**Background**

Shops that finish the bores of gears, bushes and bearing rings run internal grinding machines with a separate belt motor. Their builders and rebuilders need a high-speed, belt-driven grinding spindle cartridge with exchangeable quills, which fits the machine's existing bracket.

**Goals**

- Run continuously at 22,000 rpm, clockwise seen from the drive end, on 2.2 kW. Starting torque reaches 3 N m.
- Carry 100 N sideways and 50 N toward the drive at the wheel, together with 300 N of belt pull.
- Have no bearing play, cold or warm, with the shaft up to 20 K hotter than the housing and no readjustment.
- Hold runout at the spindle nose to 0.003 mm and balance to ISO 1940 G1. Keep the first bending resonance at least 25% above running speed.
- Take wheels of 30 mm, used until worn to 16 mm and held by an M6 screw, in bores 35 mm deep.
- Let the operator change quills in the machine with spanners, and a workshop renew the bearings without spoiling other parts.

**Constraints**

- The split bracket is 200 mm long and takes a 100 h5 cylinder. Its grip must not distort the bearings. The cartridge slides in from one end, so nothing may be larger than that cylinder.
- Overall length is at most 550 mm and mass at most 25 kg, for lifting by one person.
- The drive is a flat belt 30 mm wide, limited to 50 m/s.
- Coolant floods the wheel end. The machine supplies neither compressed air nor oil, so lubrication must last the life of the bearings.
- Volume is 200 a year. This is an upper-middle product: accuracy comes before price, but special tooling must earn its keep.
- The maker is a machine-tool firm with sawing, turning, milling, grinding, balancing and fitting. Foundries, forges, sheet-metal shops, moulders, heat treaters, platers and catalogue suppliers are within reach.

---

**What 22,000 rpm and two overhung loads demand**

1. **Stiffness and balance govern, not strength.** The running torque is 2,200 W / 2,304 rad/s = 0.95 N m. Behind the rear bearings, belt bending at the 28.4 mm thread relief is 300 N × 47.5 mm / 2,249 mm³ = 6 N/mm². G1 allows the centre of mass to lie only 1 mm/s / 2,304 rad/s = 0.43 µm off axis, about 1.6 g·mm for a 3.8 kg rotor. Turning parts must therefore be symmetric and trimmable.

2. **Bearings of 30 × 55 × 13, greased and sealed.** Speed times mean diameter is 22,000 × 42.5 = 935,000, under the 1,000,000 I accept for grease. A 35 × 62 bearing would reach 1,067,000. A 25 mm journal would have only (25/30)⁴ = 48% of the bending stiffness. I use 7006 C angular contact bearings, a matched tandem pair at each end, with the pairs back to back.

**A barrel that can be squeezed without pinching a bearing**

3. **The bracket sets the length.** The bearing and spring seats stay outside its 200 mm. They leave 229 mm between them in a 340 mm sleeve, 14.5 mm spare at each end.

4. **One thick sleeve.** Separate bearing housings on a tube would add two joints to the alignment. A single 42CrMo4 sleeve, 100 mm outside with a 46 mm middle bore, weighs about 16 kg (2.02 million mm³), which the mass limit permits. It is induction-hardened and ground.

**Keeping the balls loaded while the shaft grows**

5. **Springs, not a solid spacer.** With the shaft 20 K hotter, 288 mm between pair centres grows by 0.066 mm. That would use up the roughly 0.03 mm of ball deflection (estimate) behind a fixed preload. Twelve springs give (21 − 16) mm × 8 N/mm × 12 = 480 N, or 240 N a bearing. The growth changes this by 6 N, about 1%.

6. **One fixed end, one sliding end.** The front outer rings sit against a sleeve shoulder that takes the rearward grinding thrust. The rear seat is 55.015 mm, so the outer rings slide, with 1 mm of travel each way. A hardened thrust ring spreads the spring force over them.

7. **Shaft.** The middle is 38 mm, equal to the inner ring's outside, which gives 4 mm shoulders. Tempered and nitrided 42CrMo4 gives hard journals. M30 × 1 nuts clamp the inner rings, each locked by two opposed brass-padded screws.

**Keeping coolant out with nothing rubbing**

8. **A slinger labyrinth.** A lip on the 28 mm nose would rub at 32 m/s, too fast for an ordinary rubber seal. Instead, coolant meets a 0.125 mm radial gap at the cap, then the nut's 46 mm flange, which throws it into a 51 mm gutter with a 4 mm drain. A second gap of 0.25 mm lies between the nut's hub and a fixed labyrinth ring. An O-ring, squeezed 23%, closes the way round that ring. The bearing's non-rubbing seal comes last.

**Driving and changing tools without upsetting balance**

9. **Keyless pulley.** One gram of mismatch at a key 11 mm from the axis would be 11 g·mm. A 1:10 taper with 0.015 mm interference carries about 75 N m at a friction of 0.1, against 3 N m at starting. The taper holds itself, so the pulley has an M28 × 1 extractor thread. Its 36 mm belt diameter gives 41.5 m/s.

10. **Screwed quill with a separate pilot.** A thread alone centres poorly. A 15 mm pilot centres, the 28 mm face squares, and a right-hand M14 × 1.5 thread pulls and tightens under grinding torque, as the shaft turns clockwise seen from the drive end. The 12 mm shank clears a 16 mm wheel by 2 mm all round. Over its 44 mm it bends 100 × 44³ / (3 × 206,000 × 1,018) = 0.014 mm; a 10 mm shank would bend twice as much.

**Making 200 sets a year**

Casting or forging tools would not pay at this number, so every made piece starts as bar or tube.

- Sleeve: turned and bored from both ends, drilled and tapped before hardening, then ground. Shoulders have wheel undercuts.
- Shaft and quill: turned, flats milled, hardened, then ground between centres that remain in the finished parts.
- Caps, C45: turned and drilled. The front spigot is ground 0.02 mm over the measured depth, so it clamps the rings before its flange seats.
- Slinger nuts, 42CrMo4: thread and clamping face in one chucking, then ground on a thread mandrel.
- Labyrinth rings and spring seat, C45, and thrust ring, 100Cr6: turned from tube, with their faces finished parallel.
- Pulley, C45: turned, with the taper ground. Its 42CrMo4 nut is turned, tapped and broached.
- Bought: bearings, springs, O-rings, spring pins, cap screws and lock screws.

**Building it from the nose backwards**

1. Drive one locating pin into each sleeve face. It lets each cap seat one way only, with both drains in line.
2. Press the front bearings on the shaft. Add the labyrinth ring with its O-ring, then tighten and lock the nut.
3. Slide this unit in from the front and screw on the front cap.
4. Stand the shaft on its nose. Insert spring seat, springs and thrust ring.
5. Press on the rear bearings, add the second labyrinth ring, and tighten the nut against the inner rings. Its lock screws are centred 2 mm behind the sleeve face, within reach of a key.
6. Fit the rear cap, whose spigot sets the ring 1 mm clear of the sliding bearings, then the pulley and its nut.
7. Trim the balance with M3 set screws in the pulley nut and, with the front cap off, in the front slinger nut. Run in and fit the quill.

**Check against the brief**

- Speed, 22,000 rpm: not shown. 935,000 is only 6.5% under a limit I assume, so the bearing maker must confirm the speed for a greased tandem pair; running temperature to be tested.
- Drive, 2.2 kW and 3 N m: met at the taper, about 75 N m; belt grip at starting, 3 / 0.018 = 167 N, to be tested.
- Wheel and belt loads: strength met. Even without help from its clamped face, the quill sees 100 × 95 / 157 = 60 N/mm² at its 11.7 mm thread relief. Tripled for the notch, that is 180, against about 450 N/mm² for tempered 42CrMo4 in rotating bending (handbook). Bearing life to be tested.
- No play under load, cold or warm: to be tested. I estimate 18 N on the least-loaded ball under belt and grinding force together.
- Runout 0.003 mm and balance G1: to be tested on each spindle. P4 inner rings may alone run out by 0.003 mm, so the quill socket and nose face must be finish-ground with the shaft turning in its own bearings, a step still to be planned.
- Resonance 25% above speed: to be tested; estimate 840 Hz against 367 Hz.
- Wheel worn to 16 mm, bore 35 mm deep: met, with 42.8 mm of straight 12 mm shank. Its end has an M6 thread 14 mm deep for the wheel screw.
- Quill change by spanner: met, with 25 mm flats on both parts.
- Bearing renewal: met. The pulley draws off, the shaft leaves forward, and the spring seat and thrust ring can be pushed out from the front.
- Bracket: fit met, 229 mm between seats, and nothing exceeds the 100 mm sleeve; distortion of the seats under its grip to be tested.
- Length 550 mm: met, 497 mm. Mass 25 kg: met, about 21 kg.
- Belt 30 mm wide, 50 m/s: met, 39 mm between flanges and 41.5 m/s.
- Coolant exclusion without air, and grease for life: to be tested.
- Price: not costed.

**Trade-offs I accept**

- The labyrinth works by slinging and draining, so the sleeve must be clamped with its drains down.
- Only O-ring friction keeps the rear labyrinth ring from creeping toward the bearings. If it does reach them, only its rim touches, on an outer ring that does not spin.
- A new quill can sit 2.5 µm off centre within its pilot play. At 0.2 kg that is 0.5 g·mm, nearly a third of the balance allowance, so trimming must leave no more than 1.1 g·mm.
- The nose slot is 9 mm long and needs a spanner no thicker than 8.5 mm.
- The pulley nut tends to loosen at starting and relies on thread locker. With about 7 of the rotor's 680 kg·mm² of inertia, it is turned by only 3 N m × 7 / 680 = 0.03 N m.
- New bearings must be picked to fit the ground seats, and their inner rings set so that the nose again runs true within 0.003 mm, since regrinding the socket would loosen the quill. They also mean regrinding the front cap to the newly measured depth and trimming the rotor again.

design.py (build123d, millimetres) builds the pieces and their assembly, and ends with product, the parts list, where each made piece names the folder of its shop programs. Its other words: bodies: what moves as one, the first standing still; joins: how the copies of a body hold; joints: a tree, each at 0 in the pose drawn; order: each copy with the way it comes from, and how far; show: about six seconds of the product at work; stands: false if it is held, hung or bolted down; mounted: what a wall, door or bench holds; part_of: the larger machine; yearly: how many are made in a year; spec: the ratings, loads, sizes and flows of such a product.

FILE: design.py
"""Belt-driven internal grinding spindle cartridge with a screw-in quill, 22,000 rpm."""
from math import cos, radians, sin, tan

from build123d import *


EDGE = 0.5  # chamfer on edges that are handled
RELIEF_W, RELIEF_H, RELIEF_RAMP = 2.5, 0.5, 1.5  # undercut for the grinding wheel at a shoulder
THREAD_RELIEF_W = 2.5
DRILL_POINT = 118

# Bearings 7006 C 2RZ: a matched tandem set at each end, the sets back to back
BEARING_BORE, BEARING_D, BEARING_W = 30, 55, 13
INNER_RING_D, OUTER_RING_BORE = 38, 46
BALL_D, BALL_CIRCLE, RACE_PLAY = 7, 42.5, 0.02
SEAL_T, SEAL_GAP = 1, 0.2  # the bearings' own seals, which do not rub
PAIR_L = 2 * BEARING_W

# Rings that lie in the sleeve's seats and bear on an outer ring with their rim only
RING_D, RIM_BORE, RIM_H = BEARING_D - 0.05, 47, 1
THRUST_L, LABYRINTH_L = 12, 5
O_RING_BORE, O_RING_CORD = 52, 1.5  # on the labyrinth ring, keeps coolant from creeping along the seat
GLAND_W, GLAND_D = 2.1, 52.7  # squeezes it by 23%

# Slinger nuts, M30 x 1, tightened to 30 N m by a pin spanner and locked by two opposed set screws
NUT_THREAD_D, NUT_PITCH, NUT_RELIEF_D = 30, 1, 28.4
NUT_D, NUT_W = 46, 17
HUB_D, HUB_L = 37, LABYRINTH_L + 2  # runs in the labyrinth ring
PINS, PIN_CIRCLE, PIN_D, PIN_DEPTH = 2, 38.5, 4, 4
LOCK_D, LOCK_PITCH, LOCK_L, LOCK_KEY = 4, 0.7, 6, 2
PAD_D, PAD_L = 2.5, 1.2  # brass, on the shaft's thread
LOCK_AT = NUT_W - 3.5

# Holes in all three nuts take M3 set screws, as needed to trim the assembled rotor to ISO 1940 G1
TRIMS, TRIM_ANGLE, END_TRIM_CIRCLE = 4, 45, 19
TRIM_D, TRIM_PITCH, TRIM_TAP_DEPTH, TRIM_DRILL_DEPTH = 3, 0.5, 6, 7.5

# Preload: twelve springs of 40 N push the rear outer rings rearward, 240 N a bearing
SPRINGS, SPRING_CIRCLE = 12, 47.5
SPRING_D, SPRING_WIRE, SPRING_COILS, SPRING_FREE = 5, 0.9, 12, 21
POCKET_D, POCKET_DEPTH = 5.3, 15
SPRING_RING_BORE, SPRING_SEAT_L = 40, 20
FLOAT = 1  # travel of the rear outer rings each way
SPRING_L = POCKET_DEPTH + FLOAT

# Sleeve, 100 h5 for the grinder's split bracket, which grips it between the bearing seats
SLEEVE_D, SLEEVE_L, SLEEVE_CHAMFER = 100, 340, 2
SLEEVE_BORE = 46
LEAD_L, LEAD_H = 2, 0.7  # lead-in for bearings and O-rings
SEAT_D = BEARING_D + 0.004  # ground 2 to 6 um over the measured outer rings
REAR_SEAT_D = BEARING_D + 0.015  # 13 to 17 um over them, so that they still slide when warm

# Caps and their screws, ISO 4762 M5 x 12, tightened to 5 N m with thread locker
CAP_D, CAP_T = 80, 8
REAR_CAP_T = 11  # lets the rear nut's set screws stand behind the sleeve, in reach of their key
SCREWS, SCREW_CIRCLE = 3, 66
SCREW_D, SCREW_PITCH, SCREW_L = 5, 0.8, 12
HEAD_D, HEAD_H, HEX_KEY = 8.5, 5, 4
SCREW_HOLE_D, COUNTERBORE_D, HEAD_SEAT = 5.5, 10, 2.8
SCREW_TAP_DEPTH, SCREW_DRILL_DEPTH = 11, 14
CAP_WEB, ENTRY_GAP, INNER_GAP, AXIAL_GAP = 4, 0.125, 0.25, 1.5  # labyrinth: the slinger runs between cap and labyrinth ring
GUTTER_D = 51  # catches what both faces of the slinger throw off
DRAIN_D, DRAIN_ANGLE = 4, 140  # from the first screw round to the underside
DRAIN_AT, DRAIN_DEPTH = CAP_WEB + 1, 17  # from the cap's outer face and its rim
DOWEL_D, DOWEL_BORE, DOWEL_L, DOWEL_PROUD = 3, 1.8, 8, 3  # ISO 8752: each cap seats one way only, with both drains in line
DOWEL_AT = (-SCREW_CIRCLE / 2, 0)  # opposite the first screw
DOWEL_DEPTH, DOWEL_HOLE_D, DOWEL_HOLE_DEPTH = 6, 3.5, 4  # in the sleeve, and in the cap
SPIGOT_D = BEARING_D - 0.04
NIP = 0.02  # the front spigot is ground this much longer than the measured depth, and clamps the outer rings

# Shaft
NOSE_D, NOSE_L = 28, 13
FLATS, NOSE_FLAT_FROM, NOSE_FLAT_L = 25, 3.5, 9  # flats for a thin spanner, DIN 475
SHAFT_D = 38
JOURNAL_D = BEARING_BORE + 0.003  # ground 1 to 5 um over the measured bores, a light press fit
JOURNAL_LEAD_D, JOURNAL_LEAD_L = 29.5, 1
SOCKET_D, SOCKET_L = 15, 16  # quill socket, ground to a plug gauge, 0 to 2 um over
SOCKET_TAP_DEPTH, SOCKET_DRILL_DEPTH = 36, 41
TAPER_D, TAPER, TAPER_L = 24, 1 / 10, 24  # pulley seat, keyless for balance
END_D, END_PITCH, END_L, END_RELIEF_D = 12, 1, 12, 10.4  # M12 x 1
CENTRE_D, NOSE_CENTRE_D = 5, 17  # mouths of the 60 degree centres

# Quill
QUILL_L, COLLAR_L, QUILL_FLAT_FROM = 78, 15, 4
SHANK_D, CONE_L, CONE_R = 12, 19, 6
WHEEL_SCREW_D, WHEEL_PITCH, TIP_CENTRE_D = 6, 1, 7  # M6, for the wheel screw, behind a 60 degree centre
WHEEL_TAP_DEPTH, WHEEL_DRILL_DEPTH = 14, 18
PILOT_D, PILOT_L = SOCKET_D - 0.003, 14  # ground to a ring gauge, for 2 to 5 um of play
TAIL_D, TAIL_PITCH, TAIL_L = 14, 1.5, 33  # M14 x 1.5, tightened by the grinding torque
TAIL_RELIEF_D, TAIL_RELIEF_W = 11.7, 3

# Pulley for a flat belt 30 wide (41 m/s at full speed)
PULLEY_L, BELT_D = 45, 36
FLANGE_D, FLANGE_T, ROOT_R = 44, 3, 1.5
CROWN, PULLEY_GAP = 0.3, 2
PULLER_D, PULLER_PITCH, PULLER_L = 28, 1, 12  # M28 x 1, for an extractor that pushes on the shaft's end
NUT_ROOM_D = PULLER_D - PULLER_PITCH
DRAW = 1  # the taper ends this far short of the nut
TAPER_FIT = 0.015  # interference once the nut has drawn the pulley up; it carries 75 N m
END_NUT_D, END_NUT_L, END_NUT_HEX = 26, PULLEY_L - TAPER_L, 8
END_NUT_TAP_DEPTH, END_NUT_DRILL_DEPTH = 13, 15

# Places along the axis, from the sleeve's front face
NOSE = -CAP_T - NOSE_L
PAIR_DEPTH = CAP_WEB + AXIAL_GAP + NUT_W  # from a cap's outer face
FRONT_PAIR = PAIR_DEPTH - CAP_T
FRONT_SHOULDER = FRONT_PAIR + PAIR_L
REAR_PAIR = SLEEVE_L + REAR_CAP_T - PAIR_DEPTH
REAR_SHOULDER = REAR_PAIR - PAIR_L
SPRING_SHOULDER = REAR_SHOULDER - THRUST_L - FLOAT - SPRING_SEAT_L
FRONT_THREAD, REAR_THREAD = FRONT_PAIR - NUT_W, REAR_PAIR + NUT_W
FRONT_JOURNAL, REAR_JOURNAL = FRONT_PAIR + EDGE, REAR_PAIR - EDGE
PULLEY = SLEEVE_L + REAR_CAP_T + PULLEY_GAP
TAPER_START, TAPER_END = PULLEY - DRAW, PULLEY + TAPER_L - DRAW
SHAFT_END = TAPER_END + END_L

FRONT_SPIGOT_L, REAR_SPIGOT_L = FRONT_PAIR - LABYRINTH_L + NIP, SLEEVE_L - REAR_PAIR - FLOAT - LABYRINTH_L
CAP_BORE, LABYRINTH_BORE = NOSE_D + 2 * ENTRY_GAP, HUB_D + 2 * INNER_GAP
GLAND_AT = (LABYRINTH_L - GLAND_W) / 2


def taper_d(z):
    """Diameter of the pulley seat, z behind the pulley's front face."""
    return TAPER_D - TAPER * z


def section(*corners):
    """Half section through the axis, from (diameter, z) corners."""
    with BuildSketch(Plane.XZ, mode=Mode.PRIVATE) as half:
        Polygon(*[(d / 2, z) for d, z in corners], align=None)
    return half.sketch


def band(outer, inner, z0, z1):
    """Half section of a ring or a groove."""
    return section((inner, z0), (outer, z0), (outer, z1), (inner, z1))


def undercut(d, z, way, side=1):
    """Half section of the undercut at shoulder z of a seat that lies toward way; side is -1 in a bore."""
    floor, clear, end = d / 2 - side * RELIEF_H, d / 2 + side * RELIEF_H, z + way * RELIEF_W
    with BuildSketch(Plane.XZ, mode=Mode.PRIVATE) as half:
        Polygon((clear, z), (floor, z), (floor, end - way * RELIEF_RAMP), (clear, end + way * RELIEF_RAMP), align=None)
        fillet(half.vertices().sort_by_distance((floor, z))[0], RELIEF_H)
    return half.sketch


def blind(d, depth, z=0, way=1):
    """Half section of a drilled hole with its point, from the face at z."""
    point = d / 2 / tan(radians(DRILL_POINT / 2))
    return section((0, z), (d, z), (d, z + way * depth), (0, z + way * (depth + point)))


def centre(mouth, z, way):
    """Half section of a 60 degree centre, from the face at z."""
    return section((0, z), (mouth, z), (0, z + way * mouth * cos(radians(30))))


def rims(piece, *corners):
    """The circular edges at (diameter, z) corners."""
    circles = piece.edges().filter_by(GeomType.CIRCLE)
    return [e for e in circles for d, z in corners if abs(2 * e.radius - d) < 1e-3 and (e.arc_center - Vector(0, 0, z)).length < 1e-3]


def tapped(d, pitch, tap_depth, drill_depth):
    """A blind tapped hole, to be cut downward from z = 0."""
    with BuildPart(mode=Mode.PRIVATE) as hole:
        revolve(band(d, 0, -tap_depth, 0), Axis.Z)
        revolve(blind(d - pitch, drill_depth, way=-1), Axis.Z)
    return hole.part


def drilled(d, depth):
    """A blind plain hole, to be cut downward from z = 0."""
    with BuildPart(mode=Mode.PRIVATE) as hole:
        revolve(blind(d, depth, way=-1), Axis.Z)
    return hole.part


def make_sleeve():
    screw_hole = tapped(SCREW_D, SCREW_PITCH, SCREW_TAP_DEPTH, SCREW_DRILL_DEPTH)
    dowel_hole = drilled(DOWEL_D, DOWEL_DEPTH)
    with BuildPart() as sleeve:
        revolve(band(SLEEVE_D, SLEEVE_BORE, 0, SLEEVE_L), Axis.Z)
        revolve(band(SEAT_D, 0, 0, FRONT_SHOULDER), Axis.Z, mode=Mode.SUBTRACT)
        revolve(band(REAR_SEAT_D, 0, SPRING_SHOULDER, SLEEVE_L), Axis.Z, mode=Mode.SUBTRACT)
        revolve(undercut(SEAT_D, FRONT_SHOULDER, -1, -1), Axis.Z, mode=Mode.SUBTRACT)
        revolve(undercut(REAR_SEAT_D, SPRING_SHOULDER, 1, -1), Axis.Z, mode=Mode.SUBTRACT)
        chamfer(rims(sleeve, (SLEEVE_D, 0), (SLEEVE_D, SLEEVE_L)), SLEEVE_CHAMFER)
        for d, z, way in ((SEAT_D, 0, 1), (REAR_SEAT_D, SLEEVE_L, -1)):
            revolve(section((0, z), (d + 2 * LEAD_H, z), (d, z + way * LEAD_L), (0, z + way * LEAD_L)), Axis.Z, mode=Mode.SUBTRACT)
        with Locations(Rot(180, 0, 0), Pos(0, 0, SLEEVE_L)):
            with PolarLocations(SCREW_CIRCLE / 2, SCREWS):
                add(screw_hole, mode=Mode.SUBTRACT)
            with Locations(DOWEL_AT):
                add(dowel_hole, mode=Mode.SUBTRACT)
    return sleeve.part


def end_cap(thickness, spigot_l, drain_angle):
    drain, dowel_hole = drilled(DRAIN_D, DRAIN_DEPTH), drilled(DOWEL_HOLE_D, DOWEL_HOLE_DEPTH)
    with BuildPart() as cap:
        revolve(band(CAP_D, CAP_BORE, -thickness, 0), Axis.Z)
        revolve(band(SPIGOT_D, CAP_BORE, 0, spigot_l), Axis.Z)
        revolve(band(GUTTER_D, 0, CAP_WEB - thickness, spigot_l), Axis.Z, mode=Mode.SUBTRACT)
        chamfer(rims(cap, (CAP_D, -thickness), (CAP_D, 0), (CAP_BORE, -thickness), (SPIGOT_D, spigot_l)), EDGE)
        with Locations(Pos(0, 0, -thickness) * Rot(180, 0, 0)), PolarLocations(SCREW_CIRCLE / 2, SCREWS):
            CounterBoreHole(SCREW_HOLE_D / 2, COUNTERBORE_D / 2, thickness - HEAD_SEAT, thickness)
        with Locations(Rot(0, 0, drain_angle) * Pos(CAP_D / 2, 0, DRAIN_AT - thickness) * Rot(0, 90, 0)):
            add(drain, mode=Mode.SUBTRACT)
        with Locations(DOWEL_AT):
            add(dowel_hole, mode=Mode.SUBTRACT)
    return cap.part


def make_front_cap():
    return end_cap(CAP_T, FRONT_SPIGOT_L, DRAIN_ANGLE)


def make_rear_cap():
    return end_cap(REAR_CAP_T, REAR_SPIGOT_L, -DRAIN_ANGLE)


def make_shaft():
    with BuildPart() as shaft:
        revolve(section(
            (0, NOSE), (NOSE_D, NOSE), (NOSE_D, FRONT_THREAD),
            (NUT_THREAD_D, FRONT_THREAD + NUT_PITCH), (NUT_THREAD_D, FRONT_JOURNAL),
            (JOURNAL_LEAD_D, FRONT_JOURNAL), (JOURNAL_D, FRONT_JOURNAL + JOURNAL_LEAD_L), (JOURNAL_D, FRONT_SHOULDER),
            (SHAFT_D, FRONT_SHOULDER), (SHAFT_D, REAR_SHOULDER),
            (JOURNAL_D, REAR_SHOULDER), (JOURNAL_D, REAR_JOURNAL - JOURNAL_LEAD_L), (JOURNAL_LEAD_D, REAR_JOURNAL),
            (NUT_THREAD_D, REAR_JOURNAL), (NUT_THREAD_D, REAR_THREAD - NUT_PITCH),
            (NOSE_D, REAR_THREAD), (NOSE_D, TAPER_START),
            (taper_d(-DRAW), TAPER_START), (taper_d(TAPER_L - DRAW), TAPER_END),
            (END_D, TAPER_END), (END_D, SHAFT_END), (0, SHAFT_END)), Axis.Z)
        for d, z in ((NUT_RELIEF_D, FRONT_JOURNAL - THREAD_RELIEF_W), (NUT_RELIEF_D, REAR_JOURNAL), (END_RELIEF_D, TAPER_END)):
            revolve(band(SHAFT_D, d, z, z + THREAD_RELIEF_W), Axis.Z, mode=Mode.SUBTRACT)
        revolve(undercut(JOURNAL_D, FRONT_SHOULDER, -1), Axis.Z, mode=Mode.SUBTRACT)
        revolve(undercut(JOURNAL_D, REAR_SHOULDER, 1), Axis.Z, mode=Mode.SUBTRACT)
        # quill socket
        revolve(band(SOCKET_D, 0, NOSE, NOSE + SOCKET_L), Axis.Z, mode=Mode.SUBTRACT)
        revolve(band(SOCKET_D + 2 * RELIEF_H, 0, NOSE + SOCKET_L - RELIEF_W, NOSE + SOCKET_L), Axis.Z, mode=Mode.SUBTRACT)
        revolve(band(TAIL_D, 0, NOSE, NOSE + SOCKET_TAP_DEPTH), Axis.Z, mode=Mode.SUBTRACT)
        revolve(blind(TAIL_D - TAIL_PITCH, SOCKET_DRILL_DEPTH, NOSE), Axis.Z, mode=Mode.SUBTRACT)
        # centres and chamfers
        revolve(centre(NOSE_CENTRE_D, NOSE, 1), Axis.Z, mode=Mode.SUBTRACT)
        revolve(centre(CENTRE_D, SHAFT_END, -1), Axis.Z, mode=Mode.SUBTRACT)
        chamfer(rims(shaft, (NOSE_D, NOSE), (SHAFT_D, FRONT_SHOULDER), (SHAFT_D, REAR_SHOULDER), (NOSE_D, TAPER_START)), EDGE)
        chamfer(rims(shaft, (END_D, SHAFT_END)), END_PITCH)
        # spanner flats
        with BuildSketch(Plane.XY.offset(NOSE + NOSE_FLAT_FROM)):
            Circle(NOSE_D)
            Rectangle(FLATS, 2 * NOSE_D, mode=Mode.SUBTRACT)
        extrude(amount=NOSE_FLAT_L, mode=Mode.SUBTRACT)
    return shaft.part


def make_quill():
    screw_hole = tapped(WHEEL_SCREW_D, WHEEL_PITCH, WHEEL_TAP_DEPTH, WHEEL_DRILL_DEPTH)
    with BuildPart() as quill:
        revolve(section((0, -TAIL_L), (TAIL_D, -TAIL_L), (TAIL_D, -PILOT_L), (PILOT_D, -PILOT_L), (PILOT_D, 0), (NOSE_D, 0),
                        (NOSE_D, COLLAR_L), (SHANK_D, COLLAR_L + CONE_L), (SHANK_D, QUILL_L), (0, QUILL_L)), Axis.Z)
        revolve(band(NOSE_D, TAIL_RELIEF_D, -PILOT_L - TAIL_RELIEF_W, -PILOT_L), Axis.Z, mode=Mode.SUBTRACT)
        revolve(undercut(PILOT_D, 0, -1), Axis.Z, mode=Mode.SUBTRACT)
        fillet(rims(quill, (SHANK_D, COLLAR_L + CONE_L)), CONE_R)
        chamfer(rims(quill, (SHANK_D, QUILL_L), (NOSE_D, 0), (PILOT_D, -PILOT_L)), EDGE)
        chamfer(rims(quill, (TAIL_D, -TAIL_L)), TAIL_PITCH)
        with Locations((0, 0, QUILL_L)):
            add(screw_hole, mode=Mode.SUBTRACT)
        revolve(centre(TIP_CENTRE_D, QUILL_L, -1), Axis.Z, mode=Mode.SUBTRACT)
        revolve(centre(CENTRE_D, -TAIL_L, 1), Axis.Z, mode=Mode.SUBTRACT)
        # spanner flats, which run out on the cone
        with BuildSketch(Plane.XY.offset(QUILL_FLAT_FROM)):
            Circle(NOSE_D)
            Rectangle(FLATS, 2 * NOSE_D, mode=Mode.SUBTRACT)
        extrude(amount=COLLAR_L + CONE_L, mode=Mode.SUBTRACT)
    return quill.part


def make_slinger_nut():
    trim_hole = tapped(TRIM_D, TRIM_PITCH, TRIM_TAP_DEPTH, TRIM_DRILL_DEPTH)
    with BuildPart() as nut:
        revolve(band(HUB_D, NUT_THREAD_D, 0, HUB_L), Axis.Z)
        revolve(band(NUT_D, NUT_THREAD_D, HUB_L, NUT_W), Axis.Z)
        with Locations((0, 0, NUT_W)):
            with PolarLocations(PIN_CIRCLE / 2, PINS):
                Hole(PIN_D / 2, PIN_DEPTH)
            with PolarLocations(PIN_CIRCLE / 2, TRIMS, TRIM_ANGLE):
                add(trim_hole, mode=Mode.SUBTRACT)
        with BuildSketch(Plane.XZ), Locations((0, LOCK_AT)):
            Circle(LOCK_D / 2)
        extrude(amount=NUT_D / 2, both=True, mode=Mode.SUBTRACT)
    return nut.part


def make_labyrinth_ring():  # clamped by the front cap; at the rear its O-ring holds it at the cap's spigot
    with BuildPart() as ring:
        revolve(band(RING_D, LABYRINTH_BORE, 0, LABYRINTH_L), Axis.Z)
        revolve(band(RIM_BORE, 0, 0, RIM_H), Axis.Z, mode=Mode.SUBTRACT)
        revolve(band(RING_D, GLAND_D, GLAND_AT, GLAND_AT + GLAND_W), Axis.Z, mode=Mode.SUBTRACT)
        chamfer(rims(ring, (RING_D, 0)), EDGE)
    return ring.part


def make_spring_seat():
    with BuildPart() as seat:
        revolve(band(RING_D, SPRING_RING_BORE, 0, SPRING_SEAT_L), Axis.Z)
        chamfer(rims(seat, (RING_D, 0)), EDGE)
        with Locations((0, 0, SPRING_SEAT_L)), PolarLocations(SPRING_CIRCLE / 2, SPRINGS):
            Hole(POCKET_D / 2, POCKET_DEPTH)
    return seat.part


def make_thrust_ring():
    with BuildPart() as ring:
        revolve(band(RING_D, SPRING_RING_BORE, 0, THRUST_L), Axis.Z)
        revolve(band(RIM_BORE, 0, THRUST_L - RIM_H, THRUST_L), Axis.Z, mode=Mode.SUBTRACT)
        chamfer(rims(ring, (RING_D, 0), (RING_D, THRUST_L)), EDGE)
    return ring.part


def make_preload_spring():
    with BuildPart() as spring:
        revolve(band(SPRING_D, SPRING_D - 2 * SPRING_WIRE, 0, SPRING_L), Axis.Z)
    return spring.part


def make_pulley():
    with BuildPart() as pulley:
        revolve(section((TAPER_D - TAPER_FIT, 0), (FLANGE_D, 0), (FLANGE_D, PULLEY_L), (NUT_ROOM_D, PULLEY_L),
                        (NUT_ROOM_D, TAPER_L), (taper_d(TAPER_L) - TAPER_FIT, TAPER_L)), Axis.Z)
        revolve(band(PULLER_D, 0, PULLEY_L - PULLER_L, PULLEY_L), Axis.Z, mode=Mode.SUBTRACT)
        # crowned belt track between the flanges
        with BuildSketch(Plane.XZ) as track:
            with BuildLine():
                ends = [(BELT_D / 2 - CROWN, z) for z in (FLANGE_T, PULLEY_L - FLANGE_T)]
                ThreePointArc(ends[0], (BELT_D / 2, PULLEY_L / 2), ends[1])
                Polyline(ends[1], (FLANGE_D, PULLEY_L - FLANGE_T), (FLANGE_D, FLANGE_T), ends[0])
            make_face()
            fillet(track.vertices().group_by(Axis.X)[0], ROOT_R)
        revolve(axis=Axis.Z, mode=Mode.SUBTRACT)
        chamfer(rims(pulley, *[(FLANGE_D, z) for z in (0, FLANGE_T, PULLEY_L - FLANGE_T, PULLEY_L)], (TAPER_D - TAPER_FIT, 0), (PULLER_D, PULLEY_L)), EDGE)
    return pulley.part


def make_pulley_nut():
    trim_hole = tapped(TRIM_D, TRIM_PITCH, TRIM_TAP_DEPTH, TRIM_DRILL_DEPTH)
    with BuildPart() as nut:
        revolve(band(END_NUT_D, 0, 0, END_NUT_L), Axis.Z)
        chamfer(rims(nut, (END_NUT_D, 0), (END_NUT_D, END_NUT_L)), EDGE)
        revolve(band(END_D, 0, 0, END_NUT_TAP_DEPTH), Axis.Z, mode=Mode.SUBTRACT)
        revolve(band(END_D - END_PITCH, 0, 0, END_NUT_DRILL_DEPTH), Axis.Z, mode=Mode.SUBTRACT)
        with BuildSketch():
            RegularPolygon(END_NUT_HEX / 2, 6, major_radius=False)
        extrude(amount=END_NUT_L, mode=Mode.SUBTRACT)
        with Locations((0, 0, END_NUT_L)), PolarLocations(END_TRIM_CIRCLE / 2, TRIMS, TRIM_ANGLE):
            add(trim_hole, mode=Mode.SUBTRACT)
    return nut.part


def make_bearing_inner_ring():
    with BuildPart() as ring:
        revolve(band(INNER_RING_D, BEARING_BORE, 0, BEARING_W), Axis.Z)
        chamfer(rims(ring, (BEARING_BORE, 0), (BEARING_BORE, BEARING_W)), EDGE)
        with Locations((0, 0, BEARING_W / 2)):
            Torus(BALL_CIRCLE / 2, BALL_D / 2 + RACE_PLAY, mode=Mode.SUBTRACT)
    return ring.part


def make_bearing_outer_ring():
    with BuildPart() as ring:
        revolve(band(BEARING_D, OUTER_RING_BORE, 0, BEARING_W), Axis.Z)
        chamfer(rims(ring, (BEARING_D, 0), (BEARING_D, BEARING_W)), EDGE)
        for z in (EDGE, BEARING_W - EDGE - SEAL_T):
            revolve(band(OUTER_RING_BORE, INNER_RING_D + 2 * SEAL_GAP, z, z + SEAL_T), Axis.Z)
        with Locations((0, 0, BEARING_W / 2)):
            Torus(BALL_CIRCLE / 2, BALL_D / 2)
    return ring.part


def make_dowel():
    with BuildPart() as dowel:  # as it sits in its hole, with the slit shut
        revolve(band(DOWEL_D, DOWEL_BORE, 0, DOWEL_L), Axis.Z)
        chamfer(rims(dowel, (DOWEL_D, 0), (DOWEL_D, DOWEL_L)), DOWEL_D / 10)
    return dowel.part


def make_lock_screw():
    with BuildPart() as screw:
        revolve(band(PAD_D, 0, 0, PAD_L), Axis.Z)
        revolve(band(LOCK_D, 0, PAD_L, PAD_L + LOCK_L), Axis.Z)
        with BuildSketch(Plane.XY.offset(PAD_L + LOCK_L)):
            RegularPolygon(LOCK_KEY / 2, 6, major_radius=False)
        extrude(amount=-LOCK_KEY, mode=Mode.SUBTRACT)
    return screw.part


def make_o_ring():
    with BuildPart() as ring:
        Torus((O_RING_BORE + O_RING_CORD) / 2, O_RING_CORD / 2)
    return ring.part


def make_cap_screw():
    with BuildPart() as screw:
        revolve(section((0, -SCREW_L), (SCREW_D, -SCREW_L), (SCREW_D, 0), (HEAD_D, 0), (HEAD_D, HEAD_H), (0, HEAD_H)), Axis.Z)
        chamfer(rims(screw, (SCREW_D, -SCREW_L), (HEAD_D, HEAD_H)), EDGE)
        with BuildSketch(Plane.XY.offset(HEAD_H)):
            RegularPolygon(HEX_KEY / 2, 6, major_radius=False)
        extrude(amount=-HEAD_H / 2, mode=Mode.SUBTRACT)
    return screw.part


# The cartridge lies on its sleeve, nose toward -y. Angles are seen from the nose, from +x upward.
AXIS_Z = SLEEVE_D / 2
SCREW_ANGLE, NOSE_ANGLE, QUILL_ANGLE = 42, 72, 124
FRONT, REAR = [0, -1, 0], [0, 1, 0]
BEARINGS = [FRONT_PAIR, FRONT_SHOULDER - BEARING_W, REAR_SHOULDER, REAR_PAIR - BEARING_W]
LABYRINTHS = [(FRONT_PAIR, FRONT), (REAR_PAIR + FLOAT, REAR)]
LOCKS = [(y, [0, 0, side]) for y in (FRONT_PAIR - LOCK_AT, REAR_PAIR + LOCK_AT) for side in (1, -1)]


def at(y, way=REAR, angle=0, radius=0):
    """A place on the axis, or at a radius from it, with the piece's z toward way."""
    out = Vector(cos(radians(angle)), 0, sin(radians(angle)))
    return Location(Plane(Vector(0, y, AXIS_Z) + out * radius, out, way))


def around(y, way, circle, count, angle=0):
    return [at(y, way, angle + 360 * k / count, circle / 2) for k in range(count)]


if __name__ == "__main__":
    screw, lock, spring, nut = make_cap_screw(), make_lock_screw(), make_preload_spring(), make_slinger_nut()
    inner_ring, outer_ring = make_bearing_inner_ring(), make_bearing_outer_ring()
    labyrinth, o_ring, dowel = make_labyrinth_ring(), make_o_ring(), make_dowel()
    assembly = Compound(children=[
        at(0, REAR, SCREW_ANGLE) * make_sleeve(),  # Sleeve-1
        at(-NIP, REAR, SCREW_ANGLE) * make_front_cap(),  # Front cap-1
        at(SLEEVE_L, FRONT, SCREW_ANGLE) * make_rear_cap(),  # Rear cap-1
        *[at(y, REAR, SCREW_ANGLE) * Pos(DOWEL_AT) * dowel for y in (-DOWEL_PROUD, SLEEVE_L + DOWEL_PROUD - DOWEL_L)],  # Dowel
        *[at(y, way) * labyrinth for y, way in LABYRINTHS],  # Labyrinth ring
        *[at(y, way) * Pos(0, 0, LABYRINTH_L / 2) * o_ring for y, way in LABYRINTHS],  # O-ring
        *[place * screw for place in around(-NIP - HEAD_SEAT, FRONT, SCREW_CIRCLE, SCREWS, SCREW_ANGLE)],  # Cap screw
        *[place * screw for place in around(SLEEVE_L + HEAD_SEAT, REAR, SCREW_CIRCLE, SCREWS, SCREW_ANGLE)],  # Cap screw
        at(0, REAR, NOSE_ANGLE) * make_shaft(),  # Shaft-1
        at(NOSE, FRONT, QUILL_ANGLE) * make_quill(),  # Quill-1
        *[at(y) * inner_ring for y in BEARINGS],  # Bearing inner ring
        *[at(y) * outer_ring for y in BEARINGS],  # Bearing outer ring
        at(FRONT_PAIR, FRONT) * nut,  # Slinger nut-1
        at(REAR_PAIR) * nut,  # Slinger nut-2
        *[Location(Plane(Vector(0, y, AXIS_Z) + Vector(out) * NUT_THREAD_D / 2, REAR, out)) * lock for y, out in LOCKS],  # Lock screw
        at(SPRING_SHOULDER) * make_spring_seat(),  # Spring seat-1
        *[place * spring for place in around(REAR_SHOULDER - THRUST_L - SPRING_L, REAR, SPRING_CIRCLE, SPRINGS)],  # Preload spring
        at(REAR_SHOULDER - THRUST_L) * make_thrust_ring(),  # Thrust ring-1
        at(PULLEY) * make_pulley(),  # Pulley-1
        at(PULLEY + TAPER_L) * make_pulley_nut(),  # Pulley nut-1
    ])


def copies(name, first, last):
    return [f"{name}-{k}" for k in range(first, last + 1)]


def made(name, material, finish="steel", **more):
    return {name: {"folder": name.lower().replace(" ", "_"), "material": material, "finish": finish, **more}}


def thread(male, d, pitch, z0, z1, y0=0, y1=0):
    return {"male": male, "d": d, "pitch": pitch, "from": [0, y0, z0], "to": [0, y1, z1]}


def put(names, way, travel):
    return {"put": names, "from": way, "travel": travel}


def bearing(k):
    return [f"Bearing inner ring-{k}", f"Bearing outer ring-{k}"]


def labyrinth_unit(k, way):
    return {"group": f"labyrinth {k}", "steps": [{"put": [f"Labyrinth ring-{k}"]}, put([f"O-ring-{k}"], way, 10)]}


BEARING = {"bought": "angular contact ball bearing 7006 C 2RZ P4, 30 x 55 x 13, greased, from a matched tandem (DT) set",
           "material": "bearing steel 100Cr6", "finish": "steel"}
TIP = [0, NOSE - QUILL_L, AXIS_Z]

product = {
    "name": "Belt-driven internal grinding spindle",
    "yearly": 200,
    "part_of": "internal grinding machine",
    "stands": False,
    "mounted": ["Sleeve-1"],
    "pieces": {
        **made("Sleeve", "alloy steel 42CrMo4"),
        **made("Front cap", "steel C45"),
        **made("Rear cap", "steel C45"),
        **made("Shaft", "alloy steel 42CrMo4", threads=[
            thread(True, NUT_THREAD_D, NUT_PITCH, FRONT_THREAD, FRONT_JOURNAL - THREAD_RELIEF_W),
            thread(True, NUT_THREAD_D, NUT_PITCH, REAR_THREAD, REAR_JOURNAL + THREAD_RELIEF_W),
            thread(True, END_D, END_PITCH, SHAFT_END, TAPER_END + THREAD_RELIEF_W),
            thread(False, TAIL_D, TAIL_PITCH, NOSE + SOCKET_L, NOSE + SOCKET_TAP_DEPTH)]),
        **made("Quill", "alloy steel 42CrMo4", threads=[
            thread(True, TAIL_D, TAIL_PITCH, -TAIL_L, -PILOT_L - TAIL_RELIEF_W),
            thread(False, WHEEL_SCREW_D, WHEEL_PITCH, QUILL_L, QUILL_L - WHEEL_TAP_DEPTH)]),
        **made("Slinger nut", "alloy steel 42CrMo4", threads=[
            thread(False, NUT_THREAD_D, NUT_PITCH, 0, NUT_W),
            *[thread(False, LOCK_D, LOCK_PITCH, LOCK_AT, LOCK_AT, side * NUT_D / 2, side * NUT_THREAD_D / 2) for side in (1, -1)]]),
        **made("Labyrinth ring", "steel C45"),
        **made("Spring seat", "steel C45"),
        **made("Thrust ring", "bearing steel 100Cr6"),
        **made("Pulley", "steel C45", threads=[thread(False, PULLER_D, PULLER_PITCH, PULLEY_L, PULLEY_L - PULLER_L)]),
        **made("Pulley nut", "alloy steel 42CrMo4", "blackened steel", threads=[thread(False, END_D, END_PITCH, 0, END_NUT_TAP_DEPTH)]),
        "Bearing inner ring": BEARING,
        "Bearing outer ring": BEARING,
        "Preload spring": {"bought": f"compression spring {SPRING_WIRE} x {SPRING_D} x {SPRING_FREE}, {SPRING_COILS} active coils, ground ends, 8 N/mm",
                           "material": "spring steel", "finish": "steel"},
        "Dowel": {"bought": "slotted spring pin ISO 8752 3 x 8", "material": "spring steel", "finish": "blackened steel"},
        "Lock screw": {"bought": "socket set screw with brass pad M4 x 6", "material": "bolt steel 23MnB4", "finish": "blackened steel",
                       "threads": [thread(True, LOCK_D, LOCK_PITCH, PAD_L + LOCK_L, PAD_L)]},
        "O-ring": {"bought": "ORING 52x1.5", "material": "rubber NBR", "finish": "black rubber"},
        "Cap screw": {"bought": "ISO4762 M5x12", "finish": "blackened steel"},
    },
    "bodies": {
        "housing": ["Sleeve-1"],
        "rotor": ["Shaft-1", "Quill-1", "Pulley-1", "Pulley nut-1", *copies("Slinger nut", 1, 2), *copies("Lock screw", 1, 4),
                  *copies("Bearing inner ring", 1, 4)],
    },
    "joins": [*[[hub, "Shaft-1", "press"] for hub in (*copies("Bearing inner ring", 1, 4), "Pulley-1")],
              *[[dowel, "Sleeve-1", "press"] for dowel in copies("Dowel", 1, 2)],
              ["O-ring-2", "Sleeve-1", "press"]],
    "joints": [{"name": "spin", "type": "hinge", "on": "housing", "moves": "rotor", "at": [0, FRONT_SHOULDER, AXIS_Z], "axis": FRONT}],
    "order": [
        {"put": ["Sleeve-1"]},
        put(["Dowel-1"], FRONT, 10),
        put(["Dowel-2"], REAR, 10),
        {"group": "shaft unit", "steps": [
            {"put": ["Shaft-1"]},
            put(bearing(2), FRONT, 70),
            put(bearing(1), FRONT, 60),
            labyrinth_unit(1, REAR),
            put(["@labyrinth 1"], FRONT, 45),
            put(["Slinger nut-1"], FRONT, 40),
            *[put([f"Lock screw-{k}"], LOCKS[k - 1][1], 15) for k in (1, 2)]]},
        put(["@shaft unit"], FRONT, 400),
        put(["Front cap-1"], FRONT, 40),
        put(copies("Cap screw", 1, 3), FRONT, 35),
        # the shaft now stands on its nose, which takes the force of pressing the rear bearings on
        {"group": "spring pack", "steps": [
            {"put": ["Spring seat-1"]},
            put(copies("Preload spring", 1, SPRINGS), REAR, 20)]},
        put(["@spring pack"], REAR, 130),
        put(["Thrust ring-1"], REAR, 110),
        put(bearing(3), REAR, 95),
        put(bearing(4), REAR, 80),
        labyrinth_unit(2, FRONT),
        put(["@labyrinth 2"], REAR, 65),
        put(["Slinger nut-2"], REAR, 65),
        *[put([f"Lock screw-{k}"], LOCKS[k - 1][1], 40) for k in (3, 4)],
        put(["Rear cap-1"], REAR, 60),
        put(copies("Cap screw", 4, 6), REAR, 60),
        put(["Pulley-1"], REAR, 45),
        put(["Pulley nut-1"], REAR, 20),
        # the whole rotor is now balanced in its own bearings to G1, at the pulley nut and, with the front cap off, at the front slinger nut
        put(["Quill-1"], FRONT, 40),
    ],
    "show": [{"move": {"spin": 360}, "seconds": 2}, {"move": {"spin": 2520}, "seconds": 4, "steady": True}],
    "spec": {
        "size": [SLEEVE_D, PULLEY + PULLEY_L - TIP[1], SLEEVE_D],
        "grams": 21000,
        "rpm": 22000,
        "watts": 2200,  # at the belt
        "mates": [["Sleeve-1", "clamp bore 100"], ["Quill-1", "M6"], ["Shaft-1", "M14x1.5"], ["Pulley-1", "flat belt 30"], ["Pulley-1", "M28x1"],
                  ["Shaft-1", "shaft seat 7006", [0, FRONT_SHOULDER, AXIS_Z], FRONT],
                  ["Shaft-1", "shaft seat 7006", [0, REAR_SHOULDER, AXIS_Z], REAR],
                  ["Sleeve-1", "housing seat 7006", [0, FRONT_SHOULDER, AXIS_Z], FRONT]],
        "loads": [{"on": "Quill-1", "newtons": 100, "way": [1, 0, 0], "at": TIP},  # grinding
                  {"on": "Quill-1", "newtons": 50, "way": REAR, "at": TIP},  # facing
                  {"on": "Pulley-1", "newtons": 300, "way": [0, 0, -1], "at": [0, PULLEY + PULLEY_L / 2, AXIS_Z]},  # belt
                  {"joint": "spin", "newton_metres": 3}],  # starting
    },
}
